**Kick-off: single-pole DC breaker, 200 A, 250 V**

Builders of battery and solar cabinets need a resettable moulded case breaker for one conductor. It is switched by hand and opens by itself on overload or short circuit. Batteries charge and discharge through it, so current flows both ways.

**Electrical**
- 200 A continuously in a 40 °C cabinet, losing at most 18 W.
- Breaks 25 kA at 250 V DC. Hot gas must not reach the operator.
- Overload to IEC 60947-2: holds 1.05 times rated current, trips within 2 hours at 1.30 times.
- Trips at once somewhere between 600 and 1,200 A.

**Operation**
- Opens fully on a fault even if the handle is held at ON.
- The handle shows ON, OFF and tripped, and must not rest at OFF if the contacts have welded.
- At most 60 N at the handle, reset included.
- Installers can test the trip by hand.

**Fit**
- Existing metal panels, drilled for two M4 screws on a diagonal, 142 mm apart lengthwise and 30 mm across. The screws are driven from the front, with 9 mm washers.
- One cable at each end, 95 mm², with a round-nosed M8 lug up to 25 mm wide and 5 mm thick, tightened to 12 N m.
- At most 185 mm long, 47 mm wide and 125 mm deep over the handle; at most 1.1 kg.
- IP20 at the front, which shows through a cut-out in the cabinet's front plate. The terminals lie behind that plate.

**Business**
- 50,000 a year, at a factory cost of 20 euros or less.
- We have a press shop, moulding presses for thermosets and thermoplastics, brazing, riveting and an assembly line. Regular suppliers do turning, die casting, springs, heat treatment, plating, cold heading, sheet insulation, sintered parts, rubber parts and circuit boards.

---

### What 250 V DC and two current directions demand

Direct current has no natural zero. The breaker must raise an arc voltage above 250 V and hold it until the current dies. The current may flow either way, so the arc must be driven to the same place for both polarities.

A permanent magnet beside the contacts would blow the arc outward in one direction and into the mechanism in the other. I use steel splitter plates instead. Each gap between plates should hold 25 to 30 V. Twelve plates between a lower and an upper runner give 13 gaps, so 13 × 25 = 325 V at the low end.

### Fitting arc, works and lugs into 47 mm

The arc chute is 31 mm wide over its staked tabs, and the mechanism is 33 mm over its frame plates. Side by side they need 64 mm, against 47 allowed. They therefore stand in line: line terminal, vent, chute, mechanism, trip unit, load terminal. Gas leaves at the line end, away from the handle.

The panel screws sit 15 mm off the middle, so their washers reach in to 10.5 mm. A 25 mm lug on the middle line would reach out to 12.5 mm, and its cable has to pass the screw. No case width cures that. Each terminal therefore moves 4.5 mm away from its panel screw. The lug's edge is then 8 mm from the middle, which leaves 2.5 mm to the washer for an insulating wall.

### Turning the current back under the contact

A straight strap from the line terminal would feed the fixed contact from the chute side and push the arc toward the mechanism. The line strap instead passes under the contact and turns back, so current reaches the contact from the mechanism side, as it does in the moving arm. The magnetic force then drives the arc into the chute. It keeps its direction when the current reverses, because the field reverses too.

The straps are copper, 18 × 4 mm: 200 / 72 = 2.8 A/mm², rising to about 3.7 beside the tapped fixing hole. The tips are silver tin oxide, brazed on. They open 25 mm at their middle. The carrier travels 4.5° after they touch, which is 3.6 mm at the tip's 46 mm radius. The contact spring gives about 54 N at half the tip's distance from the pivot, so about 27 N at the tips.

### Contacts that ignore a slow hand

If the handle moved the contacts directly, a hesitant operator would draw an arc between barely parted tips. I use a spring toggle: two pairs of 21 mm links, with two tension springs from their knee to the handle lever. Moving the handle carries the springs' line across a pivot, and the toggle snaps.

The upper links hang on a cradle, not on the frame. A fault releases the cradle, which swings 24° and carries that pivot across the springs' line. By geometry the toggle then folds to the full contact gap wherever the handle is held, but at ON the pivot ends only 0.8 mm past that line. Pushing the handle 1.5° past OFF latches the cradle again.

With welded tips the knee can fold only slightly, and the springs return the handle to ON with an estimated 5 to 8 N.

### Releasing a loaded latch with a bimetal

The cradle's tip pushes on the latch with up to about 85 N. Its 30° slope turns that into 85 × tan 30° = 49 N sideways. The latch is caught 11 mm above its pivot and held by the trip bar at 26.6 mm, so the bar feels 49 × 11 / 26.6 = 20 N. That force passes through the bar's own axis, so it resists the bar's turning only by friction.

### Sensing overload without electronics

An electronic trip would need a shunt, a circuit board and its own supply, since a current transformer gives nothing on steady DC. The 20 euro limit rules that out. One nickel silver strip does both jobs.

- **Overload:** the strip has 220 micro-ohm, so it makes 220 × 10⁻⁶ × 200² = 8.8 W. It warms a bimetal whose adjustable screw pushes the trip bar.
- **Short circuit:** the strip is one turn inside a soft steel yoke, which pulls an armature against the same bar.

A test button turns that bar by hand.

### Materials and tools for 50,000 a year

- **Base and cover:** compression-moulded BMC. It is a thermoset, so it does not melt beside the arc or the heater, which reaches an estimated 150 °C. All rooms have draft along the depth. The arc room's side walls are 5 mm thick.
- **Carrier:** moulded bakelite, which insulates the live arm from the links. A side core forms the arm's slot.
- **Handle, trip bar, button:** injection-moulded, flame-retardant, glass-filled thermoplastics, because they need pegs, journals and a snap.
- **Frame, lever, links, yoke, armature:** stamped mild steel, zinc plated. Each frame plate has its pivots pierced at one die station, so their spacing does not depend on assembly.
- **Cradle and latch:** blanked and case-hardened, since they rub under load at every trip.
- **Pins and spacers:** cold headed, with shoulders that set the gaps.
- **Chute:** blanked steel plates staked into punched fibre walls.
- **Back sheet:** routed epoxy glass, glued over the sunken heads of the live screws, because the panel is metal.

Screws, nuts, washers, rivets, the grooved arm pin and the braid are bought. The terminal screw is M8 × 20. Washers, 5 mm lug, strap and nut take 3.6 + 5 + 4 + 6.8 = 19.4 mm, so it fills its nut.

### Building from the frame outward

1. Braze the tips, runner, heater and terminal; rivet yoke and bimetal to the heater; braze on the braids and arm.
2. Join cradle, links, carrier, lever and handle.
3. Lay them with latch, armature and trip bar on the left plate, and close with the right one.
4. Fit the springs, bring in the heater group and pin the arm in the carrier.
5. Put nuts, line strap, mechanism and chute into the base, and drive the screws from the back.
6. Calibrate while the works are open.
7. Fit vent plate, cover and button, then the back sheet and terminal screws.

### Verdict on each target

| Target | Verdict |
|---|---|
| 250 V, both directions | 325 V or more estimated, no magnet; to be tested |
| 25 kA | to be tested |
| 200 A at 40 °C, 18 W | about 14 W estimated; to be tested |
| Hold 1.05, trip 1.30 | set for about 1.15; to be tested |
| Instant trip, 600 to 1,200 A | 820 to 970 A estimated; to be tested |
| Opens with handle held | full 25 mm by geometry; whether the springs overcome friction at ON must be worked out and tested |
| Handle shows state, not OFF when welded | three positions; return force to be tested |
| 60 N | 38 N estimated at reset, before friction; to be tested |
| Trip test by hand | met: the latch lets go about 1.0 mm into the button's 1.5 mm |
| 185 × 47 × 125 mm | met: 165.8 × 42.3 × 113 |
| 1.1 kg | met: 0.96 kg |
| Panel and lugs | panel met: 142 × 30 mm, 9.5 mm wells for 9 mm washers; the bay leaves 0.3 mm in all beside a 25 mm lug, from which moulding tolerance has yet to be taken |
| 12 N m | nut held in a hexagon pocket; to be tested |
| IP20 at the front | met at the nose: the apron shuts the handle's slot, other holes are under 7 mm, against a 12 mm test finger; the terminals are open and rely on the front plate |
| Gas away from operator | vent at the line end; to be tested |
| 20 euros | not costed; parts and labour to be priced before release |

Of these weak spots the first three stay open; I accept the other two, which the brief allows:

- The instant trip point depends on friction. If its spread leaves 600 to 1,200 A, the armature spring must change.
- The walls beside the panel-screw wells are only 1.3 to 1.5 mm thick. The outer ones can grow with the case; the inner ones need a voltage test.
- Base and cover overlap without a gasket. Should gas escape there at 25 kA, the 2 mm lip must be made higher.
- Wider 95 mm² lugs, of 28 mm, do not fit.
- A worn breaker is replaced whole.

design.py (build123d, millimetres) builds the pieces and their assembly, and ends with product, the parts list, where each made piece names the folder of its shop programs. Part 1 of 2:

FILE: design.py
"""Single-pole DC moulded case circuit breaker, 200 A, 250 V, switched on, line end up.

The case is laid out on its back: X runs to the line end, Y across, Z away from the panel.
The mechanism is laid out in side view, as points (X, Z); angles count anticlockwise there.
"""
from math import acos, atan2, cos, degrees, radians, sin, tan

from build123d import *


def turn(point, angle):
    return Vector(point).rotate(Axis.Z, angle)


# Back of the case
LENGTH, WIDTH, CORNER, EDGE_R = 165, 41.5, 1, 0.3
SHEET_BODY, SHEET_TONGUES = (128.5, 36.3), (164, 21)
SHEET_T, SHEET_GAP = 1, 0.15  # thickness
FIXING, FIXING_D, RECESS_D = (71, -15), 4.8, 7.6  # M4 panel screws with ISO 7089 washers, on a diagonal
POCKET_AT, POCKET = (73.4, 15), (10.2, 5)
RECESS_DEPTH, FLANGE_TOP, POCKET_DEPTH = 7, 13, 20
WELL_AT, WELL = (72.9, -14.85), (14, 10.1)

# Depth and inside of the case
DRAFT, WALL = 0.6, 2.5
FLOOR, PAD, LEDGE, RIM, SHOULDER, NOSE = 4, 7, 24, 40, 84, 94
ROOF, FLARE = SHOULDER - WALL, RIM * tan(radians(DRAFT))
ROOM_END, WORKS_END, WORKS_W, ARC_ROOM_W, NECK_W = 55, 21, 36.4, 32, 18.8
PARTITION, ARM_SLOT_W, ARM_SLOT_TOP, SILL = (29, 31.2), 7.6, 72, 18
LIP, LIP_Y, LIP_H = (107, 1.6), 18.7, 2
BAY_START, BAY_W, GROOVE_X, GROOVE = 62, 25.6, 58, (3, 23.4)
NOSE_SIZE, NOSE_HOLLOW, CROWN_R, SLOT_L = (97, 39), -45, 45.5, 34.2
COVER_SCREWS, COVER_SEAT = [(x, way * y) for x, y in ((-59, 16.2), (25.7, 15), (59, 16.2)) for way in (-1, 1)], 47

# Path of current
# M8 cable lugs with round-nosed palms up to 25 wide (95 mm2); each terminal stands off the middle, away from the walled well of its panel screw
TERMINAL_AT, TERMINAL_TOP, TERMINAL_END, TERMINAL_SIDES, LUG_HOLE, LUG_REACH = (73, 4.5), 28, 81.5, (-7.8, 15.5), 8.4, 12
STRAP_W, STRAP_T, STRAP_R, STRAP_SCREW_AT, LOAD_START = 18, 4, 4, (63, -3), 55
TERMINAL_SEAT, BOLT_L, BOLT_ROOM = TERMINAL_TOP - STRAP_T, 20, 10.5  # the screw fills its nut under a lug of 5
DROP_X, LOOP_X, LOOP_END = 52, 25.8, 47  # the line strap turns back under its tip, so that its field drives the arc into the chute
TIP, TIP_X = (8, 6, 2.5), 36
CONTACT_Z = LEDGE + TIP[2]
ARM_T, ARM_TOP, ARM_BELLY, ARM_RISE, TAIL_STOP = 6, -9.5, -19.5, 26, 1.5
HEATER_T, HEATER_R, HEATER_FACE, HEATER_ENDS, HEATER_SCREW_X = 3, 3, -49, (-60, -25), -40  # 220 micro-ohm between its laps
BRAID_W, BRAID_T, BRAID_LAP, BRAID_ANGLE, BRAID_LOOP = 8, 4.5, 8, 28, [-10.5, (-29, 29)]

# Toggle
CARRIER_AT, LEVER_AT, CRADLE_AT = Vector(-8, 40), Vector(-7, 54), Vector(6.5, 59.5)
CRANK, LINK, LOWER_ANGLE, UPPER_ANGLE = turn((15, 0), -10), 21, 112, 110
CRANK_AT = CARRIER_AT + CRANK
KNEE_AT = CRANK_AT + turn((LINK, 0), LOWER_ANGLE)
HANGER_AT = KNEE_AT + turn((LINK, 0), UPPER_ANGLE)
OPENING, WIPE, ARM_LIFT, TRIP_SWING, OVERRUN = 36, 4.5, 3, 24, 2  # carrier, arm each way in the carrier, cradle and cradle on reset
THROW, TRIPPED, RESET = 14, 13, 1.5  # handle each way from the middle, from ON after a trip, and on past OFF
SPRING_PIN, RESET_PIN = turn((0, 37), 4), turn((0, 30.5), 24)  # on the lever
PLATE_T, CRADLE_T, LINK_W, SIDE_PLAY, PLAY = 1.5, 2.5, 7.8, 0.15, 0.15
FRAME_IN, LEVER_OUT, BRIDGE_TOP, BEND_R = 15, 14.8, 42.5, 1
FOOT, FOOT_IN, FOOT_SCREWS, FOOT_SCREW_Y, COLLAR = (-12.5, 19), 4.5, (-7, 13.5), 9.6, (4, 1.1)
PIN_D, TENON_D, SHAFT_D, STUD_D, COLLAR_D, JOURNAL_D, LEVER_PIN_D = 4, 3, 4.8, 5, 4.5, 8, 5
STAKE_D, STAKE_H, LEVER_HOLE, CRADLE_HOLE, HOOK_GROOVE, PIN_GROOVE = 4.2, 0.9, 5.1, 4.94, (2.4, 1.45), (4, 1.5)
BRIDGE_L = 2 * turn(CRADLE_AT - LEVER_AT, THROW).X - SHAFT_D  # the lever's front edge meets the cradle's shaft at ON
UPPER_GAP = CRADLE_T + 2 * SIDE_PLAY
LOWER_GAP = UPPER_GAP + 2 * (PLATE_T + SIDE_PLAY)
MAIN_SPRING_Y, SPRING_SEAT = 8.8, Vector(22, -1)
CARRIER_STOP, SECTOR_END, SPACER_D = Vector(31, 1.3), 25, 5
FRONT_SPACER = CARRIER_AT + turn(CARRIER_STOP + Vector(0, SPACER_D / 2), OPENING)
REAR_SPACER = CRADLE_AT + turn((-37.5, -SPACER_D / 2), SECTOR_END + OVERRUN)
APRON_R, APRON_T, APRON_W, APRON_ENDS, CAP, GRIP, GRIP_R, PEG_X = 42, 3, 15.6, (-29, 27.2), (26, 31), (7, 11), 59, 4.2

# Latch and trip unit
LATCH_AT, TRIP_BAR_AT, ARMATURE_AT = Vector(-32.5, 48.5), Vector(-42, 75.1), Vector(-42.5, 40)
ROCKER_T, ROCKER_W, TAB_W, TAB_HOLE, TRIP_BAR_T, TRIP_JOURNAL = 2, 29.6, 3, 3.7, 3, 4
LATCH_SWING, TRIP_BAR_SWING, ARMATURE_SWING, LATCH_RETURN = 8, 11, 10, 0.25
LATCH_STOP, TRIP_BAR_STOP, ARMATURE_STOP, FINGER = 9, -9, 9, 20  # stop tabs and the armature's fingers, from the pivots
LATCH_EARS, LATCH_BITE, LATCH_SLOPE, NOSE_BITE, NOSE_Y = 27, 1.1, 30, 0.8, 10.8  # slope, ears and pivots are greased
LATCH_SPRING, ARMATURE_SPRING = (-9, 64), (9, 51)  # (Y, Z)
PEG_D, PEG_H, NOSE_SECTION = 2.5, 1.2, (4, 3.4)
BIMETAL_T, BIMETAL_W, BIMETAL_ENDS, BIMETAL_BEND = 1, 18, (13, 69), 4
RIVET_Z, RIVET_Y, RIVET_HOLE, NUT_H = 18.5, 4, 3.1, 1.5
CALIBRATION_Z, CALIBRATION_GAP = 65, 1.6  # at 20 C; set between 0 and 2.7 to trip at 1.15 x 200 A in a room of 40 C
YOKE_T, YOKE_R, YOKE_IN, YOKE_ENDS, ARMATURE_END = 2, 1.2, 22.8, (6, 25), 11
POLE_GAP = 0.5  # the frame stops the armature short of the live yoke
BUTTON_AT, BUTTON_HEAD, BUTTON_D, BUTTON_GAP, BUTTON_TRAVEL = (-50, NOSE_Y), (6, 4), 4, 0.3, 1.5

# Arc chute
SPLITTERS, SPLITTER_PITCH, SPLITTER_AT = 12, 2.5, Vector(42.4, 28.3)  # ten of them lie between the open tips
SPLITTER_T, SPLITTER_W, SPLITTER_L, SPLITTER_TAB, TAB_OFFSET = 1.2, 26.4, 20.8, 4.5, 4.5
RUNNER, CHUTE_T, CHUTE_L, VENT_T = (9.2, STRAP_W, 2), 1.5, 21.2, 2

# Coil springs (wire, outside diameter, active coils, free length, fitted length)
# Each main spring pulls 67 N at ON, and 95 N at most, which is what its hooks bear
MAIN_WIRE, SPRING_PIN_AT = 1.4, LEVER_AT + turn(SPRING_PIN, -THROW)
SPRING_WAY = (SPRING_PIN_AT - KNEE_AT).normalized()
SPRING_FOOT = KNEE_AT - SPRING_WAY * (HOOK_GROOVE[0] + MAIN_WIRE) / 2
SPRING_TOP = SPRING_PIN_AT + SPRING_WAY * (PIN_GROOVE[0] + MAIN_WIRE) / 2
ARMATURE_PEG = ARMATURE_AT + turn((ROCKER_T / 2, ARMATURE_SPRING[1] - ARMATURE_AT.Y), ARMATURE_SWING)
LATCH_BACK, TRIP_BAR_FRONT = LATCH_AT.X - ROCKER_T / 2, TRIP_BAR_AT.X + TRIP_BAR_T / 2
SPRINGS = {"main": (MAIN_WIRE, 8, 15, 30.8, (SPRING_TOP - SPRING_FOOT).length),
           "contact": (1, 5.8, 5, 11.5, SPRING_SEAT.Y - ARM_TOP),
           "latch": (0.3, 3.6, 5, 8.5, LATCH_BACK - TRIP_BAR_FRONT),
           "armature": (0.3, 3.6, 8, 14.5, LATCH_BACK - ARMATURE_PEG.X)}

ON_FLOOR = (Align.CENTER, Align.CENTER, Align.MIN)
HANGING = (Align.CENTER, Align.CENTER, Align.MAX)


def heading(way):
    return degrees(atan2(way.Y, way.X))


def diagonal(point):
    return [point, (-point[0], -point[1])]


def mirrored(half):
    """The corners of a right half, followed by those of the left."""
    return half + [(-x, *rest) for x, *rest in reversed(half)]


def outline(corners, radius=0):
    """A face through corners (x, y) or (x, y, radius of this corner)."""
    with BuildSketch() as face:
        with BuildLine():
            FilletPolyline([c[:2] for c in corners], radius=[c[2] if c[2:] else radius for c in corners], close=True)
        make_face()
    return face.sketch


def strip(path, thickness, radius):
    """The side view of a strip bent along a middle line."""
    with BuildSketch() as face:
        with BuildLine():
            middle = FilletPolyline(path, radius=radius + thickness / 2, mode=Mode.PRIVATE)
            for hand in (Side.LEFT, Side.RIGHT):
                add(middle.offset_2d(thickness / 2, side=hand, closed=False))
            for end in (0, 1):
                across = turn(middle % end, 90) * thickness / 2
                Line(middle @ end - across, middle @ end + across)
        make_face()
    return face.sketch


def drafted(sketch, start, end, taper=DRAFT):
    """A sketch drawn from one level to another, narrowing on the way."""
    level = Plane(origin=(0, 0, start), z_dir=(0, 0, end - start))
    prisms = [Solid.extrude(Pos(0, 0, start) * face, (0, 0, end - start)) for face in sketch.faces()]
    return Part([prism.draft([f for f in prism.faces() if abs(f.normal_at().Z) < 0.5], level, taper) for prism in prisms])


def rectangles(size, radius, *places):
    with BuildSketch() as faces:
        with Locations(*places or [(0, 0)]):
            RectangleRounded(*size, radius)
    return faces.sketch


def circles(diameter, *places):
    with BuildSketch() as faces:
        with Locations(*places or [(0, 0)]):
            Circle(diameter / 2)
    return faces.sketch


# ---------------------------------------------------------------- case

def case_shell(end):
    return drafted(rectangles((LENGTH + 2 * FLARE, WIDTH + 2 * FLARE), CORNER + FLARE), RIM, end)


def room(start, end, width, radius=0.8):
    """The plan of a room on the middle line."""
    return rectangles((end - start, width), radius, ((start + end) / 2, 0))


def bay_plan(start):
    """The terminal bays; the corner beside the cover's screw is rounded."""
    near, far = TERMINAL_AT[1] - BAY_W / 2, TERMINAL_AT[1] + BAY_W / 2
    with BuildSketch() as plan:
        with PolarLocations(0, 2):
            add(outline([(start, near, 0.6), (LENGTH, near), (LENGTH, far), (start, far, 6)], 1))
    return plan.sketch


def well_plan(outward=0):
    """A well for each panel screw, walled off from the terminal bay; the cover's opens outward."""
    return rectangles((WELL[0], WELL[1] + outward), WELL[1] / 2 - 0.3, *diagonal((WELL_AT[0], WELL_AT[1] - outward / 2)))


def base_screws():
    """Screws from the back: size, place, level of the head's seat."""
    feet = [(x, y) for x in FOOT_SCREWS for y in (-FOOT_SCREW_Y, FOOT_SCREW_Y)]
    return [*[(2.5, at, PAD - WALL) for at in [*feet, (HEATER_SCREW_X, 0)]],
            *[(4, at, TERMINAL_SEAT - WALL) for at in diagonal(STRAP_SCREW_AT)]]


def make_base():
    top = RIM + LIP_H
    with BuildPart() as base:
        add(case_shell(0))
        fillet(base.edges().group_by(Axis.Z)[0], EDGE_R)
        add(drafted(rectangles(LIP, 0.5, (0, LIP_Y), (0, -LIP_Y)), RIM, top))
        # Room for the works, with pads under frame and heater and a recess for the rivets
        add(drafted(room(-ROOM_END, WORKS_END, WORKS_W), top, FLOOR), mode=Mode.SUBTRACT)
        add(drafted(room(-ROOM_END - 1.5, 0, STRAP_W - 2), TERMINAL_SEAT, FLOOR), mode=Mode.SUBTRACT)
        add(drafted(rectangles((FOOT[1] - FOOT[0], 16), 1, *[(sum(FOOT) / 2, y) for y in (-11.5, 11.5)]), FLOOR, PAD))
        add(drafted(room(HEATER_SCREW_X - 6, HEATER_ENDS[1], STRAP_W), FLOOR, PAD))
        # Arc room, and a trough for the line strap's loop behind a sill
        add(drafted(room(PARTITION[0] - 0.3, ROOM_END, ARC_ROOM_W), RIM, LEDGE), mode=Mode.SUBTRACT)
        add(drafted(room(-BAY_START - 2.5, BAY_START + 2.5, NECK_W), RIM, TERMINAL_SEAT), mode=Mode.SUBTRACT)
        add(drafted(room(0, ROOM_END - 5, NECK_W), RIM, SILL), mode=Mode.SUBTRACT)
        add(drafted(room(LOOP_X - STRAP_T / 2 - 0.4, ROOM_END - 0.2, NECK_W + 0.6), RIM, FLOOR), mode=Mode.SUBTRACT)
        with BuildSketch(Plane.XZ):
            with Locations((DROP_X + STRAP_T / 2 + STRAP_R, TERMINAL_SEAT - STRAP_R)):
                Rectangle(STRAP_R, STRAP_R, align=(Align.MAX, Align.MIN))
                Circle(STRAP_R - 0.3, mode=Mode.SUBTRACT)
        extrude(amount=STRAP_W / 2 + 0.15, both=True, mode=Mode.SUBTRACT)
        # Terminal bays, nut pockets and the vent plate's groove
        add(drafted(bay_plan(TERMINAL_AT[0] - LUG_REACH), RIM, TERMINAL_SEAT), mode=Mode.SUBTRACT)
        add(drafted(rectangles(GROOVE, 0.4, (GROOVE_X, 0)), RIM, TERMINAL_TOP + 0.1), mode=Mode.SUBTRACT)
        with BuildSketch(mode=Mode.PRIVATE) as nuts:
            with Locations(*diagonal(TERMINAL_AT)):
                RegularPolygon(13.35 / 2, 6, major_radius=False)
        add(drafted(nuts.sketch, TERMINAL_SEAT, TERMINAL_SEAT - 7), mode=Mode.SUBTRACT)
        add(drafted(circles(9, *diagonal(TERMINAL_AT)), TERMINAL_SEAT, BOLT_ROOM), mode=Mode.SUBTRACT)
        add(drafted(circles(2.5, *COVER_SCREWS), RIM, RIM - 11), mode=Mode.SUBTRACT)
        # Recess for the back sheet, and coring under its tongues
        with BuildSketch() as recess:
            Rectangle(SHEET_BODY[0] + 2 * SHEET_GAP, SHEET_BODY[1] + 2 * SHEET_GAP)
            Rectangle(LENGTH + 2, SHEET_TONGUES[1] + 2 * SHEET_GAP)
            fillet(recess.vertices().sort_by_distance((0, 0, 0))[:4], 2)
        extrude(amount=SHEET_T, mode=Mode.SUBTRACT)
        add(drafted(rectangles((10, 15), 2, *diagonal((TERMINAL_AT[0] + 1.5, 0))), 0, BOLT_ROOM - 3), mode=Mode.SUBTRACT)
        # Corner pockets and fixing holes
        add(drafted(rectangles(POCKET, 1, *diagonal(POCKET_AT)), 0, POCKET_DEPTH), mode=Mode.SUBTRACT)
        add(drafted(circles(RECESS_D, *diagonal(FIXING)), 0, RECESS_DEPTH), mode=Mode.SUBTRACT)
        fillet([edge for face in base.faces().group_by(Axis.Z)[0] for mouth in face.inner_wires() for edge in mouth.edges()], EDGE_R)
        add(drafted(well_plan(), RIM, FLANGE_TOP), mode=Mode.SUBTRACT)
        with Locations(*diagonal(FIXING)):
            Cylinder(FIXING_D / 2, FLANGE_TOP, align=ON_FLOOR, mode=Mode.SUBTRACT)
        for size, at, seat in base_screws():
            add(drafted(circles(2 * size + 0.8, at), 0, seat), mode=Mode.SUBTRACT)
            with Locations((*at, seat)):
                Cylinder(size / 2 + 0.15, WALL, align=ON_FLOOR, mode=Mode.SUBTRACT)
    return base.part


def make_back_sheet():
    with BuildPart() as sheet:
        with BuildSketch() as plan:
            Rectangle(*SHEET_BODY)
            Rectangle(*SHEET_TONGUES)
            fillet(plan.vertices(), 0.6)  # for the router's cutter
        extrude(amount=SHEET_T)
    return sheet.part


def crown(radius):
    """A drum about the handle's pivot."""
    return Pos(LEVER_AT.X, 0, LEVER_AT.Y) * Solid.make_cylinder(radius, 2 * WIDTH, Plane.XZ.offset(-WIDTH))


def cover_shell():
    with BuildPart() as shell:
        add(case_shell(SHOULDER))
        nose = rectangles(NOSE_SIZE, 3, (LEVER_AT.X, 0))
        add(drafted(nose, SHOULDER, NOSE))
        add(drafted(nose, SHOULDER, NOSE + 10) & crown(CROWN_R + WALL))
    return shell.part


def button_seat():
    """The level on which the test button's head stops."""
    return NOSE - BUTTON_HEAD[1] - BUTTON_TRAVEL


def make_cover():
    with BuildPart() as cover:
        add(cover_shell())
        # Room for the works and the handle
        add(drafted(room(-ROOM_END, WORKS_END, WORKS_W), RIM, ROOF), mode=Mode.SUBTRACT)
        add(drafted(room(0, PARTITION[0], NECK_W), RIM, NOSE - WALL), mode=Mode.SUBTRACT)
        hollow = room(NOSE_HOLLOW, WORKS_END - 1, NOSE_SIZE[1] - 2 * WALL)
        add(drafted(hollow, ROOF, NOSE - WALL), mode=Mode.SUBTRACT)
        add(drafted(hollow, ROOF, NOSE + 10) & crown(CROWN_R), mode=Mode.SUBTRACT)
        add(drafted(rectangles((SLOT_L, GRIP[1] + 0.8), 0.5, (LEVER_AT.X, 0)), NOSE - WALL, NOSE + 10), mode=Mode.SUBTRACT)
        add(drafted(rectangles((LIP[0] + 0.4, LIP[1] + 0.3), 0.5, (0, LIP_Y), (0, -LIP_Y)), RIM, RIM + LIP_H + 0.2), mode=Mode.SUBTRACT)
        # The arc room's partition reaches down to the line strap and forks over the arm; a tongue shuts the load end
        add(drafted(room(PARTITION[1], ROOM_END, ARC_ROOM_W), RIM, ROOF), mode=Mode.SUBTRACT)
        add(drafted(room(*PARTITION, ARC_ROOM_W - 0.8, 0.5), RIM, LEDGE + 0.4))
        add(drafted(room(WORKS_END, ROOM_END - 5, ARM_SLOT_W + 0.6), LEDGE, ARM_SLOT_TOP), mode=Mode.SUBTRACT)
        add(drafted(room(HEATER_ENDS[0] + 0.5, -ROOM_END - 0.5, NECK_W - 0.6), RIM, TERMINAL_TOP + HEATER_T + 0.4))
        # Vent with the plate's groove and its lead-in, terminal bays and screw wells
        add(drafted(room(ROOM_END - 2, BAY_START + 2.5, NECK_W), RIM, ROOF), mode=Mode.SUBTRACT)
        add(drafted(rectangles(GROOVE, 0.8, (GROOVE_X, 0)), RIM, ROOF), mode=Mode.SUBTRACT)
        add(drafted(rectangles((GROOVE[0] + 2, GROOVE[1] + 1), 1.4, (GROOVE_X, 0)), RIM, RIM + 3, taper=20), mode=Mode.SUBTRACT)
        add(drafted(bay_plan(BAY_START), RIM, SHOULDER), mode=Mode.SUBTRACT)
        add(drafted(well_plan(10), RIM, SHOULDER), mode=Mode.SUBTRACT)
        for x, y in COVER_SCREWS:
            under_nose = abs(x - LEVER_AT.X) < NOSE_SIZE[0] / 2
            add(drafted(circles(5.6, (x, y)), COVER_SEAT, NOSE if under_nose else SHOULDER, taper=-DRAFT), mode=Mode.SUBTRACT)
        add(drafted(circles(3.4, *COVER_SCREWS), RIM, COVER_SEAT), mode=Mode.SUBTRACT)
        # Guide of the test button
        add(drafted(circles(BUTTON_HEAD[0] + 0.3, BUTTON_AT), NOSE, button_seat()), mode=Mode.SUBTRACT)
        add(drafted(circles(BUTTON_D + 0.35, BUTTON_AT), ROOF, button_seat()), mode=Mode.SUBTRACT)
    return cover.part


def grip_core():
    with BuildPart() as core:
        add(drafted(rectangles((GRIP[0] - 4.2, GRIP[1] - 4.2), 1.2), BRIDGE_TOP, GRIP_R - 2.2, taper=2))
        fillet(core.edges().group_by(Axis.Z)[-1], 0.5)
    return core.part


def make_handle(staked=True):
    """About the lever's pivot, grip along +Z. The apron closes the cover's slot, its cap insulates the lever's bridge."""
    with BuildPart() as handle:
        with BuildSketch(Plane.XZ):
            Circle(APRON_R + APRON_T)
            Circle(APRON_R, mode=Mode.SUBTRACT)
        extrude(amount=CAP[1], both=True)
        with BuildSketch(mode=Mode.PRIVATE) as plan:
            with Locations((sum(APRON_ENDS) / 2, 0)):
                Rectangle(APRON_ENDS[1] - APRON_ENDS[0], APRON_W)
            Rectangle(*CAP)
            fillet(plan.vertices(), 1)
        add(drafted(plan.sketch, 20, GRIP_R), mode=Mode.INTERSECT)
        add(drafted(rectangles(GRIP, 1.5), BRIDGE_TOP + 1, GRIP_R, taper=2))
        root = handle.faces().filter_by(lambda face: face.inner_wires())[0].inner_wires()[0]
        fillet(root.edges() + handle.edges().group_by(Axis.Z)[-1], 0.8)
        with Locations((0, 0, BRIDGE_TOP)):
            Box(BRIDGE_L + 0.4, 2 * CAP[1], 5, align=HANGING, mode=Mode.SUBTRACT)
        add(grip_core(), mode=Mode.SUBTRACT)
        with Locations((PEG_X, 0, BRIDGE_TOP), (-PEG_X, 0, BRIDGE_TOP)):
            peg = [STAKE, TENON] if staked else [(TENON_D, PLATE_T + STAKE_H * (STAKE_D / TENON_D) ** 2)]
            add(make_pin(peg, -sum(length for _, length in peg)))
    return handle.part


def make_button():
    """Its head is flush with the nose at z = 0; the slit stem snaps through the cover, and the trip bar pushes it back."""
    stem, barb, tip = BUTTON_D / 2, ROOF - NOSE, TRIP_BAR_AT.Y + NOSE_SECTION[1] / 2 + BUTTON_GAP - NOSE
    with BuildPart() as button:
        with BuildSketch(Plane.XZ):
            Polygon((0, 0), (0, tip), (1.4, tip), (stem + 0.55, barb - 0.6), (stem + 0.55, barb), (stem, barb),
                    (stem, -BUTTON_HEAD[1]), (BUTTON_HEAD[0] / 2, -BUTTON_HEAD[1]), (BUTTON_HEAD[0] / 2, 0), align=None)
        revolve(axis=Axis.Z)
        with BuildSketch(Plane.XZ):
            with Locations((0, tip)):
                SlotOverall(2 * (-tip - BUTTON_HEAD[1] - 0.5), 1.4, rotation=90)
        extrude(amount=BUTTON_D, both=True, mode=Mode.SUBTRACT)
        for way in (-1, 1):  # the barbs stand out only where the legs give
            with Locations((0, way * (stem + 0.3), barb)):
                Box(2 * BUTTON_D, 2, barb - tip, align=HANGING, mode=Mode.SUBTRACT)
    return button.part


def make_vent_plate():
    with BuildPart() as vent:
        with BuildSketch():
            RectangleRounded(GROOVE[1] - 1.1, ROOF - TERMINAL_TOP - 0.4, 2)
            with GridLocations(0, 8.3, 1, 6):
                RectangleRounded(15.5, 5.2, 1, mode=Mode.SUBTRACT)
        extrude(amount=VENT_T / 2, both=True)
    return vent.part


# ---------------------------------------------------------------- path of current

def terminal_plan(start):
    """A strap from `start` to the end of its terminal's pad."""
    (near, far), side = TERMINAL_SIDES, STRAP_W / 2
    with BuildSketch() as plan:
        add(outline([(start, -side, 0), (BAY_START - 1, -side, 2), (BAY_START + 1.5, near, 2), (TERMINAL_END, near, 2), (TERMINAL_END, far, 2),
                     (BAY_START + 6, far, 4), (BAY_START + 0.5, side, 2), (start, side, 0)]))
        add(circles(LUG_HOLE, TERMINAL_AT), mode=Mode.SUBTRACT)
        add(circles(4, STRAP_SCREW_AT), mode=Mode.SUBTRACT)  # M4
    return plan.sketch


def line_strap_path():
    low, back, high = FLOOR + STRAP_T / 2, LEDGE - STRAP_T / 2, TERMINAL_TOP - STRAP_T / 2
    return [(LOOP_END, back), (LOOP_X, back), (LOOP_X, low), (DROP_X, low), (DROP_X, high), (TERMINAL_END + 1, high)]


def make_line_strap():
    with BuildPart() as strap:
        with BuildSketch(Plane.XZ):
            add(strip(line_strap_path(), STRAP_T, STRAP_R))
        extrude(amount=WIDTH, both=True)
        extrude(terminal_plan(0), amount=RIM, both=True, mode=Mode.INTERSECT)
    return strap.part


def make_load_terminal():
    with BuildPart() as terminal:
        extrude(terminal_plan(LOAD_START), amount=STRAP_T, dir=(0, 0, 1))
    return terminal.part


def make_tip():
    with BuildPart() as tip:
        with BuildSketch():
            RectangleRounded(*TIP[:2], 0.8)
        extrude(amount=TIP[2])
        chamfer(tip.edges().group_by(Axis.Z)[-1], 0.3)
    return tip.part


def make_arm():
    """About the carrier's pivot. The ledge on its tail meets the carrier when the tips part; its nose is the arc's horn."""
    seat, x = CONTACT_Z + TIP[2] - CARRIER_AT.Y, TIP_X - CARRIER_AT.X
    ledge = [tuple(turn((at, TAIL_STOP), WIPE))[:2] for at in (-5.5, -10.5)]
    with BuildPart() as arm:
        with BuildSketch():
            add(outline([(5.5, 5.5, 5), (-4, 5.5, 3), (*ledge[0], 1), (*ledge[1], 1.5), (-16.5, -5.5, 2), (-13.5, -11.5, 3), (-4, ARM_BELLY, 6),
                         (ARM_RISE + 4, ARM_BELLY, 6), (ARM_RISE + 4 + seat - ARM_BELLY, seat, 1.5), (x + 5.5, seat, 1), (x + 6.5, -1, 3),
                         (ARM_RISE - 1 - ARM_TOP, -1, 6), (ARM_RISE, ARM_TOP, 2), (5.5, ARM_TOP, 3)]))
            Circle(PIN_D / 2, mode=Mode.SUBTRACT)  # drilled for an ISO 8742 grooved pin
        extrude(amount=ARM_T / 2, both=True)
    return arm.part


def carrier_slot():
    """The room for arm and contact spring, open toward -Y. When the carrier stops, the arm flies on against its spring and lands flat on the flank."""
    front, roof = SPRING_SEAT.X + 3.5, ARM_TOP + 1.5
    flank = [tuple(turn((ARM_RISE + run, ARM_TOP + run), ARM_LIFT))[:2] for run in (14, 1)]
    with BuildPart() as slot:
        with BuildSketch():
            Polygon((-20, -25), (40, -25), *flank, (front, roof), (7.4, roof), (6.4, roof + 1), (6, 10), (-6, 10),
                    (-6.3, TAIL_STOP), (-20, TAIL_STOP), align=None)
        extrude(amount=ARM_T, both=True)
        add(Rot(-90, 0, 0) * drafted(rectangles((100, ARM_T + 1), 1), -25, 10), mode=Mode.INTERSECT)
        add(Rot(-90, 0, 0) * drafted(circles(SPRINGS["contact"][1] + 0.5, (SPRING_SEAT.X, 0)), ARM_TOP, SPRING_SEAT.Y))
    return slot.part


def make_carrier():
    """About its pivot. It insulates the arm from links and frame."""
    web, (x, y, _), (nose, top, _) = LOWER_GAP / 2 - SIDE_PLAY, CRANK, CARRIER_STOP + Vector(2, 0)
    profile = outline([(2.5, 5.5, 3), (-9, 5.5, 2), (-9, TAIL_STOP - 0.5, 0.5), (-6, TAIL_STOP - 0.5, 1), (-4.5, -5, 4),
                       (2, -6.5, 3), (8, -13, 3), (26, -13, 3), (nose, -5, 2), (nose, top, 0.8), (5.6, top, 0.8)])
    relief = outline([(x + 4.3, y - 4.3, 4), (x + 4.3, 8, 1), (x - 9, 8, 1), (x - 9, y + 5.5, 3), (x - 3, y - 4.3, 4)])
    with BuildPart() as carrier:
        add(drafted(profile, 0, 6))
        add(drafted(circles(JOURNAL_D + 2), 0, LEVER_OUT))
        Cylinder(JOURNAL_D / 2, FRAME_IN + PLATE_T + 0.5, align=ON_FLOOR)
        chamfer(carrier.edges().sort_by(Axis.Z)[-1], 0.5)
        add(drafted(relief, 6, web), mode=Mode.SUBTRACT)
        add(drafted(circles(PIN_D + PLAY + 0.35), FRAME_IN + PLATE_T + 0.5, 0), mode=Mode.SUBTRACT)
        with Locations(CRANK):
            Hole((PIN_D + PLAY) / 2)
        mirror(about=Plane.XY)
        add(carrier_slot(), mode=Mode.SUBTRACT)
    return carrier.part


def heater_path():
    x, low, high = HEATER_FACE - HEATER_T / 2, PAD + HEATER_T / 2, TERMINAL_TOP + HEATER_T / 2
    return [(HEATER_ENDS[0], high), (x, high), (x, low), (HEATER_ENDS[1], low)]


def make_heater():
    """Resistance alloy: its middle, where the bimetal sits, runs 30 K above its ends at the trip. Its foot widens under the braids."""
    side, wide, end, lap = STRAP_W / 2, ARM_T / 2 + BRAID_W, HEATER_ENDS[1], HEATER_ENDS[1] - BRAID_LAP
    half = [(HEATER_ENDS[0], side), (lap - 4, side), (lap - 1, wide), (end, wide)]
    with BuildPart() as heater:
        with BuildSketch(Plane.XZ):
            add(strip(heater_path(), HEATER_T, HEATER_R))
        extrude(amount=WIDTH, both=True)
        extrude(outline(half + [(x, -y) for x, y in reversed(half)], 1.5), amount=RIM, both=True, mode=Mode.INTERSECT)
        with Locations(Plane.YZ), Locations((RIVET_Y, RIVET_Z), (-RIVET_Y, RIVET_Z)):
            Hole(RIVET_HOLE / 2, 2 * LENGTH)
        with Locations((HEATER_SCREW_X, 0, PAD)):
            Hole(2.5 / 2)  # M2.5
    return heater.part


def make_braid():
    """Flexible copper braid with compacted ends. Its S of 29 between the laps spans 20 with the tips closed, and 16 with them open."""
    low, end = PAD + HEATER_T + BRAID_T / 2, CARRIER_AT + turn((-9.6, 0), BRAID_ANGLE)
    with BuildPart() as braid:
        with BuildSketch():
            add(strip([(HEATER_ENDS[1] - BRAID_LAP, low), (BRAID_LOOP[0], low), BRAID_LOOP[1], tuple(end)[:2]], BRAID_T, 2.75))
        extrude(amount=BRAID_W / 2, both=True)
    return braid.part


# ---------------------------------------------------------------- mechanism

def stop_window(pivot, reach, thickness, swing, spare=0):
    """The window in which a rocker's stop tab swings from upright, with spare room behind it."""
    side = thickness / 2 if reach > 0 else -thickness / 2
    corners = [pivot + turn((x, reach + y), angle) for x, y, angle in
               ((side + spare, -2.2, 0), (side + spare, 2.2, 0), (-side, 2.2, swing), (-side, -2.2, swing))]
    return outline([tuple(c)[:2] for c in corners], 0.5)


def frame_plan():
    """A frame plate above the bend of its foot."""
    knee = PAD + PLATE_T + BEND_R
    with BuildSketch() as plan:
        add(outline([(FOOT[0], knee, 0), (FOOT[1], knee, 0), (FOOT[1], 66), (-27, 66), (-36, 80.5), (-48, 80.5), (-48, 35),
                     (-27, 35), (FOOT[0], 20)], 3))
        for diameter, *places in ((JOURNAL_D + 0.25, CARRIER_AT), (TENON_D + PLAY, CRADLE_AT), (TRIP_JOURNAL + 0.2, TRIP_BAR_AT),
                                  (TENON_D + 0.1, LEVER_AT, FRONT_SPACER, REAR_SPACER), (TAB_HOLE, LATCH_AT, ARMATURE_AT)):
            add(circles(diameter, *places), mode=Mode.SUBTRACT)
        add(stop_window(LATCH_AT, LATCH_STOP, ROCKER_T, LATCH_SWING, LATCH_RETURN), mode=Mode.SUBTRACT)  # so that the noses always drop
        add(stop_window(TRIP_BAR_AT, TRIP_BAR_STOP, TRIP_BAR_T, TRIP_BAR_SWING), mode=Mode.SUBTRACT)
        add(stop_window(ARMATURE_AT, ARMATURE_STOP, ROCKER_T, ARMATURE_SWING), mode=Mode.SUBTRACT)
    return plan.sketch


def frame_path(way=1):
    middle, low = way * (FRAME_IN + PLATE_T / 2), PAD + PLATE_T / 2
    return [(way * FOOT_IN, low), (middle, low), (middle, PAD + 5)]


def make_right_frame():
    with BuildPart() as frame:
        with BuildSketch(Plane.YZ.offset(FOOT[0])):
            add(strip(frame_path(), PLATE_T, BEND_R))
        extrude(amount=FOOT[1] - FOOT[0])
        fillet(frame.edges().filter_by(Axis.Z).group_by(Axis.Y)[0], 2)
        with Locations(*[(x, FOOT_SCREW_Y, PAD + PLATE_T) for x in FOOT_SCREWS]):
            Cylinder(COLLAR[0] / 2, COLLAR[1], align=ON_FLOOR)
            Hole(2.5 / 2)  # M2.5
        with BuildSketch(Plane.XZ.offset(-FRAME_IN)):
            add(frame_plan())
        extrude(amount=-PLATE_T)
    return frame.part


def make_left_frame():
    return make_right_frame().mirror(Plane.XZ)


def lever_plan():
    """A leg of the lever, about its pivot."""
    edge, (x, y, _) = BRIDGE_L / 2, RESET_PIN
    with BuildSketch() as plan:
        add(outline([(-4.3, -5.2, 4), (edge, -5.2, 5), (edge, BRIDGE_TOP, 0), (-edge, BRIDGE_TOP, 0), (-edge, y + 9, 2), (x - 6, y + 2, 4.5)]))
        Circle((STUD_D + PLAY) / 2, mode=Mode.SUBTRACT)
    return plan.sketch


def lever_path():
    y, top = LEVER_OUT - PLATE_T / 2, BRIDGE_TOP - PLATE_T / 2
    return [(-y, -10), (-y, top), (y, top), (y, -10)]


def make_lever():
    with BuildPart() as lever:
        with BuildSketch(Plane.YZ):
            add(strip(lever_path(), PLATE_T, BEND_R))
        extrude(amount=30, both=True)
        with BuildSketch(Plane.XZ):
            add(lever_plan())
            add(circles(LEVER_HOLE, SPRING_PIN, RESET_PIN), mode=Mode.SUBTRACT)
        extrude(amount=WIDTH, both=True, mode=Mode.INTERSECT)
        with Locations((PEG_X, 0, BRIDGE_TOP), (-PEG_X, 0, BRIDGE_TOP)):
            Hole(RIVET_HOLE / 2)
    return lever.part


def make_cradle():
    """About its shaft: knee stop, stop tail, hanger boss, reset cam, latch tip and the arc that keeps the latch back.

    Tripped, it carries the hanger across the main springs' line, so that the knee folds wherever the handle is held."""
    def xy(point, radius):
        return point.X, point.Y, radius

    knee, hanger = KNEE_AT - CRADLE_AT, HANGER_AT - CRADLE_AT
    finger = [knee + turn((along, -COLLAR_D / 2), UPPER_ANGLE) for along in (2.8, -3.4)]
    spacer = turn(FRONT_SPACER - CRADLE_AT, TRIP_SWING)
    tail = [spacer + turn((along, SPACER_D / 2), heading(spacer)) for along in (-3.2, 3)]
    tripped, midway, off = (turn(LEVER_AT + turn(RESET_PIN, THROW - k * (2 * THROW - TRIPPED)) - CRADLE_AT, k * TRIP_SWING) for k in (1, 0.5, 0))
    cam = [point + turn((along, LEVER_PIN_D / 2 + 0.15), heading(way)) for point, along, way in
           ((tripped, -3, midway - tripped), (midway, 0, off - tripped), (off, 2.2, off - midway))]
    bite = Vector(LATCH_AT.X + ROCKER_T / 2 - CRADLE_AT.X, 0)
    slope = [bite + Vector(run, run * tan(radians(LATCH_SLOPE))) for run in (1, -LATCH_BITE - 0.1)]
    heel = turn((-slope[1].length, 0), SECTOR_END)
    bulge = turn(heel, -SECTOR_END / 2) * 1.015
    with BuildPart() as cradle:
        with BuildSketch():
            add(outline([xy(finger[0], 1.2), xy(finger[1], 4), (5.1, -4.6, 5), (5, 2.6, 3), xy(tail[0], 0.8), xy(tail[1], 1.2),
                         (4, 11.5, 2), (-4, 13, 6), (hanger.X + 2.5, hanger.Y + 6.2, 4.8), (hanger.X - 5, hanger.Y + 1.8, 4.8),
                         (cam[0].X + 5, cam[0].Y + 0.5, 3), xy(cam[0], 2.4), xy(cam[1], 5), xy(cam[2], 0.8), (cam[2].X - 2.6, cam[2].Y, 1.6),
                         (cam[0].X - 5.2, cam[0].Y + 2.6, 4), (slope[0].X, 5.5, 2), xy(slope[0], 0.5), xy(slope[1], 0.3), xy(bulge, 38), xy(heel, 0.5),
                         xy(heel * 0.82, 2), (-25, -7.5, 4), (-23.5, 0.6, 2.4), (hanger.X, -0.4, 12)]))
            Circle(CRADLE_HOLE / 2, mode=Mode.SUBTRACT)
            add(circles(PIN_D + PLAY, hanger), mode=Mode.SUBTRACT)
        extrude(amount=CRADLE_T / 2, both=True)
    return cradle.part


def make_link():
    with BuildPart() as link:
        with BuildSketch():
            with Locations((LINK / 2, 0)):
                SlotCenterToCenter(LINK, LINK_W)
            add(circles(TENON_D + PLAY, (0, 0), (LINK, 0)), mode=Mode.SUBTRACT)
        extrude(amount=PLATE_T / 2, both=True)
    return link.part


# Pins as steps (diameter, length) along Z
TENON, STAKE = (TENON_D, PLATE_T), (STAKE_D, STAKE_H)
KNEE_END = [(TENON_D, MAIN_SPRING_Y - (HOOK_GROOVE[1] + CRADLE_T) / 2), HOOK_GROOVE, (TENON_D, 2)]
LEVER_PIN_END = [PIN_GROOVE, (LEVER_PIN_D, LEVER_OUT - MAIN_SPRING_Y - PIN_GROOVE[1] / 2), (6.6, 1.2)]
SHAFT_SIDE, SHAFT_COLLAR, LEAD_IN = LEVER_OUT - CRADLE_T / 2, (5.6, 1.2), 0.4
PINS = {"spacer": [STAKE, TENON, (SPACER_D, 2 * FRAME_IN), TENON, STAKE],
        "upper_rivet": [STAKE, TENON, (PIN_D, UPPER_GAP), TENON, STAKE],
        "lower_rivet": [STAKE, TENON, (PIN_D, LOWER_GAP), TENON, STAKE],
        "stud": [(STUD_D, FRAME_IN - LEVER_OUT + PLATE_T), TENON, STAKE],
        "lever_pin": [*reversed(LEVER_PIN_END), (LEVER_PIN_D, 2 * MAIN_SPRING_Y - PIN_GROOVE[1]), *LEVER_PIN_END],
        "shaft": [(TENON_D, 2.5), (SHAFT_D, SHAFT_SIDE), (5, CRADLE_T), SHAFT_COLLAR, (SHAFT_D, SHAFT_SIDE - SHAFT_COLLAR[1]), (TENON_D, 2.5)],
        "knee_pin": [*reversed(KNEE_END), (COLLAR_D, CRADLE_T), *KNEE_END]}


def make_pin(steps, start=None):
    """A stepped pin, centred on the origin unless its start is given."""
    z = -sum(length for _, length in steps) / 2 if start is None else start
    with BuildPart() as pin:
        for diameter, length in steps:
            with Locations((0, 0, z)):
                Cylinder(diameter / 2, length, align=ON_FLOOR)
            z += length
    return pin.part


def make_shaft():
    """The cradle is pressed on a knurled seat, against the collar."""
    with BuildPart() as shaft:
        add(make_pin(PINS["shaft"]))
        ends = shaft.edges().filter_by(GeomType.CIRCLE).sort_by(Axis.Z)
        chamfer([ends[0], ends[-1]], LEAD_IN)
    return shaft.part


def make_spring(name):
    wire, outer, _, _, fitted = SPRINGS[name]
    with BuildPart() as spring:
        with BuildSketch():
            Circle(outer / 2)
            Circle(outer / 2 - wire, mode=Mode.SUBTRACT)
        extrude(amount=fitted)
    return spring.part


# ---------------------------------------------------------------- latch and trip unit
# Rockers are drawn face on: X across, Y up from the pivot, Z toward the line end.

def tab(level):
    """Corners of a tab that runs in the frame plate."""
    side, end = ROCKER_W / 2, FRAME_IN + PLATE_T + 0.7
    return [(side, level - TAB_W / 2, 0.2), (end, level - TAB_W / 2, 0.5), (end, level + TAB_W / 2, 0.5), (side, level + TAB_W / 2, 0.2)]


def half_shears(pivot, way, *springs):
    """The springs' pegs on one face of a rocker, and the pits behind them."""
    discs = circles(PEG_D, *[(y, z - pivot.Y) for y, z in springs])
    return [Part([Solid.extrude(Pos(0, 0, face * ROCKER_T / 2) * disc, (0, 0, way * PEG_H)) for disc in discs.faces()]) for face in (way, -way)]


def make_latch():
    """A gate over the cradle's tip, with two ears that bear on the trip bar's noses."""
    side, lintel = ROCKER_W / 2, CRADLE_AT.Y - LATCH_AT.Y
    with BuildPart() as latch:
        with BuildSketch():
            add(outline(mirrored([(2.2, lintel, 0.8), (2.2, -4), (side, -4), *tab(0), *tab(LATCH_STOP), (side, 18),
                                  (NOSE_Y + 2.2, LATCH_EARS, 0.5), (NOSE_Y - 2.4, LATCH_EARS, 0.5), (4, lintel + 5)]), 1))
        extrude(amount=ROCKER_T / 2, both=True)
        pegs, pits = half_shears(LATCH_AT, -1, LATCH_SPRING, ARMATURE_SPRING)
        add(pegs)
        add(pits, mode=Mode.SUBTRACT)
    return latch.part


def make_armature():
    """A clapper whose two fingers pass the bimetal and strike the trip bar."""
    side, bottom = ROCKER_W / 2, ARMATURE_END - ARMATURE_AT.Y
    with BuildPart() as armature:
        with BuildSketch():
            add(outline(mirrored([(side, bottom), *tab(0), *tab(ARMATURE_STOP), (side, FINGER), (5.8, FINGER), (5.8, 1)]), 1))
        extrude(amount=ROCKER_T / 2, both=True)
        pegs, pits = half_shears(ARMATURE_AT, 1, ARMATURE_SPRING)
        add(pegs)
        add(pits, mode=Mode.SUBTRACT)
    return armature.part


def make_trip_bar():
    side, end = ROCKER_W / 2, FRAME_IN + PLATE_T + 0.5
    nose_y = LATCH_AT.Y + LATCH_EARS - NOSE_BITE + 1.6 - TRIP_BAR_AT.Y
    with BuildPart() as bar:
        with BuildSketch():
            add(outline(mirrored([(side, -18.6), *tab(TRIP_BAR_STOP), (side, 3), (NOSE_Y - 2.3, 3), (NOSE_Y - 2.3, -6)]), 0.8))
        extrude(amount=TRIP_BAR_T / 2, both=True)
        for way in (-1, 1):
            with BuildSketch(Plane.YZ.offset(way * (side - 1))):
                Circle(TRIP_JOURNAL / 2)
            extrude(amount=way * (end - side + 1))
        add(drafted(rectangles(NOSE_SECTION, 0.4, (NOSE_Y, nose_y), (-NOSE_Y, nose_y)), 0, LATCH_BACK - TRIP_BAR_AT.X - 0.05))
        add(drafted(rectangles(NOSE_SECTION, 0.4, (NOSE_Y, 0)), 0, BUTTON_AT[0] - TRIP_BAR_AT.X - 2.5))
        with Locations((LATCH_SPRING[0], LATCH_SPRING[1] - TRIP_BAR_AT.Y)):
            Cylinder(PEG_D / 2, TRIP_BAR_T / 2 + PEG_H, align=ON_FLOOR)
    return bar.part


def make_bimetal():
    """Its foot is riveted to the heater; the tapered blade carries the calibration screw, and bends toward the trip bar when warm."""
    low, high = BIMETAL_ENDS
    with BuildPart() as bimetal:
        with BuildSketch():
            add(outline(mirrored([(BIMETAL_W / 2, low), (BIMETAL_W / 2, RIVET_Z + 5), (6, RIVET_Z + 15), (4, high)]), 1))
            add(circles(RIVET_HOLE, (RIVET_Y, RIVET_Z), (-RIVET_Y, RIVET_Z), (0, CALIBRATION_Z)), mode=Mode.SUBTRACT)
        extrude(amount=BIMETAL_T)
    return bimetal.part


def yoke_path():
    x, y, pole = HEATER_FACE - HEATER_T - YOKE_T / 2, (YOKE_IN + YOKE_T) / 2, ARMATURE_AT.X - ROCKER_T / 2 - POLE_GAP
    return [(pole, -y), (x, -y), (x, y), (pole, y)]


def make_yoke():
    with BuildPart() as yoke:
        with BuildSketch(Plane.XY.offset(YOKE_ENDS[0] - RIVET_Z)):
            add(strip(yoke_path(), YOKE_T, YOKE_R))
        extrude(amount=YOKE_ENDS[1] - YOKE_ENDS[0])
        with Locations(Plane.YZ), Locations((RIVET_Y, 0), (-RIVET_Y, 0)):
            Hole(RIVET_HOLE / 2, 2 * LENGTH)
    return yoke.part


# ---------------------------------------------------------------- arc chute

def splitter_places():
    """The splitter plates' places, and last the top runner's."""
    return [SPLITTER_AT + Vector(0, k * SPLITTER_PITCH) for k in range(SPLITTERS + 1)]


def make_splitter(staked=True, notch=((4.4, 0.5, 3), (0, 5.5, 1))):
    """Y runs to the vent; the arm swings through the notch. Every second plate is turned over, which staggers the tabs in the walls."""
    side, end, half, spread, head = SPLITTER_W / 2, SPLITTER_L / 2, SPLITTER_TAB / 2, 0.5, 0.8
    wall = side + CHUTE_T
    tip = ([(wall, -half), (wall, -half - spread), (wall + head, -half - spread), (wall + head, half + spread), (wall, half + spread), (wall, half)]
           if staked else [(wall + head * (1 + spread / half), y) for y in (-half, half)])
    edge = [(side, -end, 1), *[(x, y + TAB_OFFSET, 0) for x, y in [(side, -half), *tip, (side, half)]], (side, end, 1)]
    (x, y, radius), root = notch
    with BuildPart() as splitter:
        with BuildSketch():
            add(outline([*edge, *[(-x, -y, r) for x, y, r in edge], (-5, -end, 1), (-x, y, radius), root, (x, y, radius), (5, -end, 1)]))
        extrude(amount=SPLITTER_T / 2, both=True)
    return splitter.part


def make_top_runner(staked=True):
    """A tongue in its notch takes the arc off the open arm's nose."""
    return make_splitter(staked, notch=((4.4, 2, 1), (0, -1.8, 1.5)))


def make_arc_runner():
    """It leads the arc's foot from the fixed tip under the first splitter plate."""
    with BuildPart() as runner:
        with BuildSketch():
            RectangleRounded(*RUNNER[:2], 1)
        extrude(amount=RUNNER[2])
    return runner.part


def make_chute_wall():
    with BuildPart() as wall:
        with BuildSketch():
            with Locations((0, (LEDGE + ROOF - 0.2) / 2)):
                RectangleRounded(CHUTE_L, ROOF - 0.2 - LEDGE, 1.5)
            with Locations(*[(TAB_OFFSET * (-1) ** k, place.Y) for k, place in enumerate(splitter_places())]):
                Rectangle(SPLITTER_TAB + 0.3, SPLITTER_T + 0.15, mode=Mode.SUBTRACT)
        extrude(amount=CHUTE_T / 2, both=True)
    return wall.part


# ---------------------------------------------------------------- standard parts

def make_screw(diameter, length, head_d, head_h):
    with BuildPart() as screw:
        Cylinder(head_d / 2, head_h, align=ON_FLOOR)
        fillet(screw.edges().sort_by(Axis.Z)[-1], head_h / 4)
        Cylinder(diameter / 2, length, align=HANGING)
    return screw.part


def make_rivet(diameter, grip):
    shank, head, height = diameter / 2, 0.875 * diameter, 0.6 * diameter
    with BuildPart() as rivet:
        with BuildSketch(Plane.XZ):
            with BuildLine():
                Polyline((head, 0), (shank, 0), (shank, -grip), (head, -grip))
                TangentArc((0, height), (head, 0), tangent=(1, 0))
                TangentArc((0, -grip - height), (head, -grip), tangent=(1, 0))
                Line((0, height), (0, -grip - height))
            make_face()
        revolve(axis=Axis.Z)
    return rivet.part


def make_nut(diameter, across_flats, height):
    with BuildPart() as nut:
        with BuildSketch():
            RegularPolygon(across_flats / 2, 6, major_radius=False)
            Circle(diameter / 2, mode=Mode.SUBTRACT)
        extrude(amount=height)
    return nut.part


def make_washer(bore, outside, thickness):
    with BuildPart() as washer:
        with BuildSketch():
            Circle(outside / 2)
            Circle(bore / 2, mode=Mode.SUBTRACT)
        extrude(amount=thickness)
    return washer.part


# ---------------------------------------------------------------- assembly

UPRIGHT = Plane(origin=(0, 0, LENGTH / 2 + FLARE), x_dir=(0, 0, 1), z_dir=(0, 1, 0)).location
FACE_ON = Rot(0, 90, 0)
GRIP_OF_RIVETS = BIMETAL_T + HEATER_T + YOKE_T


def case(x=0, y=0, z=0):
    """A place in the case's layout."""
    return UPRIGHT * Pos(x, y, z)


def side(point=(0, 0), angle=0, y=0):
    """A place in the side view."""
    x, z, _ = Vector(point)
    return case(x, y, z) * Rot(90, 0, 0) * Rot(0, 0, angle)


def fold(swing):
    """The upper links' turn on the cradle when the cradle has swung so far and the carrier lies on its stop."""
    reach = CARRIER_AT + turn(CRANK, OPENING) - CRADLE_AT - turn(HANGER_AT - CRADLE_AT, swing)
    spread = degrees(acos(reach.length / (2 * LINK)))
    return round(heading(reach) + 180 - spread - UPPER_ANGLE - swing, 2)


def at(point, y=0):
    """A point of the side view in the product's frame."""
    return list(side(point, y=y).position)

if __name__ == "__main__":
    BOTH = (-1, 1)
    pins = {name: make_pin(steps) for name, steps in PINS.items()}
    tip, spacer, splitter, link = make_tip(), pins["spacer"], make_splitter(), make_link()
    braid, chute_wall, main_spring = make_braid(), make_chute_wall(), make_spring("main")
    stud = make_pin(PINS["stud"], LEVER_OUT - PLATE_T)
    frame_screw, strap_screw = make_screw(2.5, 5, 5, 2.1), make_screw(4, 6, 8, 3.1)
    from_back = {size: [case(*xy, seat) * Rot(180, 0, 0) for d, xy, seat in base_screws() if d == size] for size in (2.5, 4)}
    terminals = diagonal(TERMINAL_AT)
    in_chute = [side(point, -90) * FACE_ON * Rot(0, 180 * k, 0) for k, point in enumerate(splitter_places())]
    nut, washer, lock_washer, bolt = make_nut(8, 13, 6.8), make_washer(8.4, 16, 1.6), make_washer(8.2, 14.8, 2), make_screw(8, BOLT_L, 13, 8)
    cover_screw = make_screw(2.9, 16, 5.5, 2.4)
    rivet = make_rivet(3, GRIP_OF_RIVETS)
    lock_nut = make_nut(3, 5.5, NUT_H)
    assembly = Compound(children=[
        case() * make_base(),  # Base-1
        case() * make_back_sheet(),  # Back sheet-1
        case() * make_cover(),  # Cover-1
        *[case(x, y, COVER_SEAT) * cover_screw for x, y in COVER_SCREWS],  # Cover screw
        *[place * frame_screw for place in from_back[2.5]],  # Frame screw
        *[place * strap_screw for place in from_back[4]],  # Strap screw
        case() * make_line_strap(),  # Line strap-1
        case(z=TERMINAL_SEAT) * Rot(0, 0, 180) * make_load_terminal(),  # Load terminal-1
        *[case(x, y, TERMINAL_SEAT - 6.8) * nut for x, y in terminals],  # Terminal nut
        *[case(x, y, TERMINAL_TOP) * washer for x, y in terminals],  # Terminal washer
        *[case(x, y, TERMINAL_TOP + 1.6) * lock_washer for x, y in terminals],  # Spring washer
        *[case(x, y, TERMINAL_TOP + 3.6) * bolt for x, y in terminals],  # Terminal screw
        case(TIP_X, 0, CONTACT_Z - TIP[2]) * tip,  # Contact tip-1
        case(TIP_X, 0, CONTACT_Z + TIP[2]) * Rot(180, 0, 0) * tip,  # Contact tip-2
        case(TIP_X + (TIP[0] + RUNNER[0]) / 2 + 0.3, 0, LEDGE) * make_arc_runner(),  # Arc runner-1
        side(CARRIER_AT) * make_arm(),  # Moving arm-1
        side(CARRIER_AT, y=8) * make_pin([(PIN_D, 16)], 0),  # Arm pin-1
        side(CARRIER_AT) * make_carrier(),  # Carrier-1
        case(CARRIER_AT.X + SPRING_SEAT.X, 0, CARRIER_AT.Y + ARM_TOP) * make_spring("contact"),  # Contact spring-1
        *[side(y=way * (ARM_T + BRAID_W) / 2) * braid for way in BOTH],  # Braid
        case() * make_heater(),  # Heater-1
        side((HEATER_FACE, 0)) * FACE_ON * make_bimetal(),  # Bimetal-1
        case(z=RIVET_Z) * make_yoke(),  # Yoke-1
        *[side((HEATER_FACE + BIMETAL_T, RIVET_Z), y=way * RIVET_Y) * FACE_ON * rivet for way in BOTH],  # Rivet
        case() * make_left_frame(),  # Left frame plate-1
        case() * make_right_frame(),  # Right frame plate-1
        *[side(point) * spacer for point in (FRONT_SPACER, REAR_SPACER)],  # Spacer
        *[side(LEVER_AT) * Rot(flip, 0, 0) * stud for flip in (0, 180)],  # Lever stud
        side(LEVER_AT, -THROW) * Rot(-90, 0, 0) * make_lever(),  # Handle lever-1
        side(LEVER_AT, -THROW) * Rot(-90, 0, 0) * make_handle(),  # Handle-1
        *[side(LEVER_AT + turn(point, -THROW)) * pins["lever_pin"] for point in (SPRING_PIN, RESET_PIN)],  # Lever pin
        side(CRADLE_AT) * make_cradle(),  # Cradle-1
        side(CRADLE_AT) * make_shaft(),  # Cradle shaft-1
        *[side(KNEE_AT, UPPER_ANGLE, way * (UPPER_GAP + PLATE_T) / 2) * link for way in BOTH],  # Upper link
        *[side(CRANK_AT, LOWER_ANGLE, way * (LOWER_GAP + PLATE_T) / 2) * link for way in BOTH],  # Lower link
        side(HANGER_AT) * pins["upper_rivet"],  # Upper rivet-1
        side(CRANK_AT) * pins["lower_rivet"],  # Lower rivet-1
        side(KNEE_AT) * pins["knee_pin"],  # Knee pin-1
        *[side(SPRING_FOOT, heading(SPRING_WAY), way * MAIN_SPRING_Y) * FACE_ON * Rot(0, 0, 90) * main_spring for way in BOTH],  # Main spring
        side(LATCH_AT) * FACE_ON * make_latch(),  # Latch-1
        side(TRIP_BAR_AT) * FACE_ON * make_trip_bar(),  # Trip bar-1
        side((TRIP_BAR_FRONT - TRIP_BAR_T - CALIBRATION_GAP - 8, CALIBRATION_Z), 180) * FACE_ON * make_pin([(3, 8)], -8),  # Calibration screw-1
        *[side((x, CALIBRATION_Z)) * FACE_ON * lock_nut for x in (HEATER_FACE - NUT_H, HEATER_FACE + BIMETAL_T)],  # Lock nut
        side((TRIP_BAR_FRONT, LATCH_SPRING[1]), y=LATCH_SPRING[0]) * FACE_ON * make_spring("latch"),  # Latch spring-1
        side(ARMATURE_AT, ARMATURE_SWING) * FACE_ON * make_armature(),  # Armature-1
        side(ARMATURE_PEG, y=ARMATURE_SPRING[0]) * FACE_ON * make_spring("armature"),  # Armature spring-1
        case(*BUTTON_AT, NOSE) * make_button(),  # Test button-1
        *[place * splitter for place in in_chute[:-1]],  # Splitter plate
        in_chute[-1] * make_top_runner(),  # Top runner-1
        *[side((SPLITTER_AT.X, 0), y=way * (SPLITTER_W + CHUTE_T) / 2) * Rot(0, 90 - 90 * way, 0) * chute_wall for way in BOTH],  # Chute wall
        side((GROOVE_X, (ROOF + TERMINAL_TOP) / 2)) * FACE_ON * make_vent_plate(),  # Vent plate-1
    ])

    def made(name, material, finish, folder=None):
        return {name: {"folder": folder or name.lower().replace(" ", "_"), "material": material, "finish": finish}}

    def copies(name, count):
        return [f"{name}-{k + 1}" for k in range(count)]

    def hinge(name, on, point, span=None, **more):
        return {"name": name, "type": "hinge", "on": on, "moves": name, "at": at(point), "axis": ACROSS, **({"range": span} if span else {}), **more}

    def put(names, way=None, travel=30):
        return {"put": [names] if isinstance(names, str) else names, **({"from": way, "travel": travel} if way else {})}

    ACROSS = LEFT = [-1, 0, 0]
    RIGHT, FRONT, BACK, UP, DOWN = [1, 0, 0], [0, 1, 0], [0, -1, 0], [0, 0, 1], [0, 0, -1]
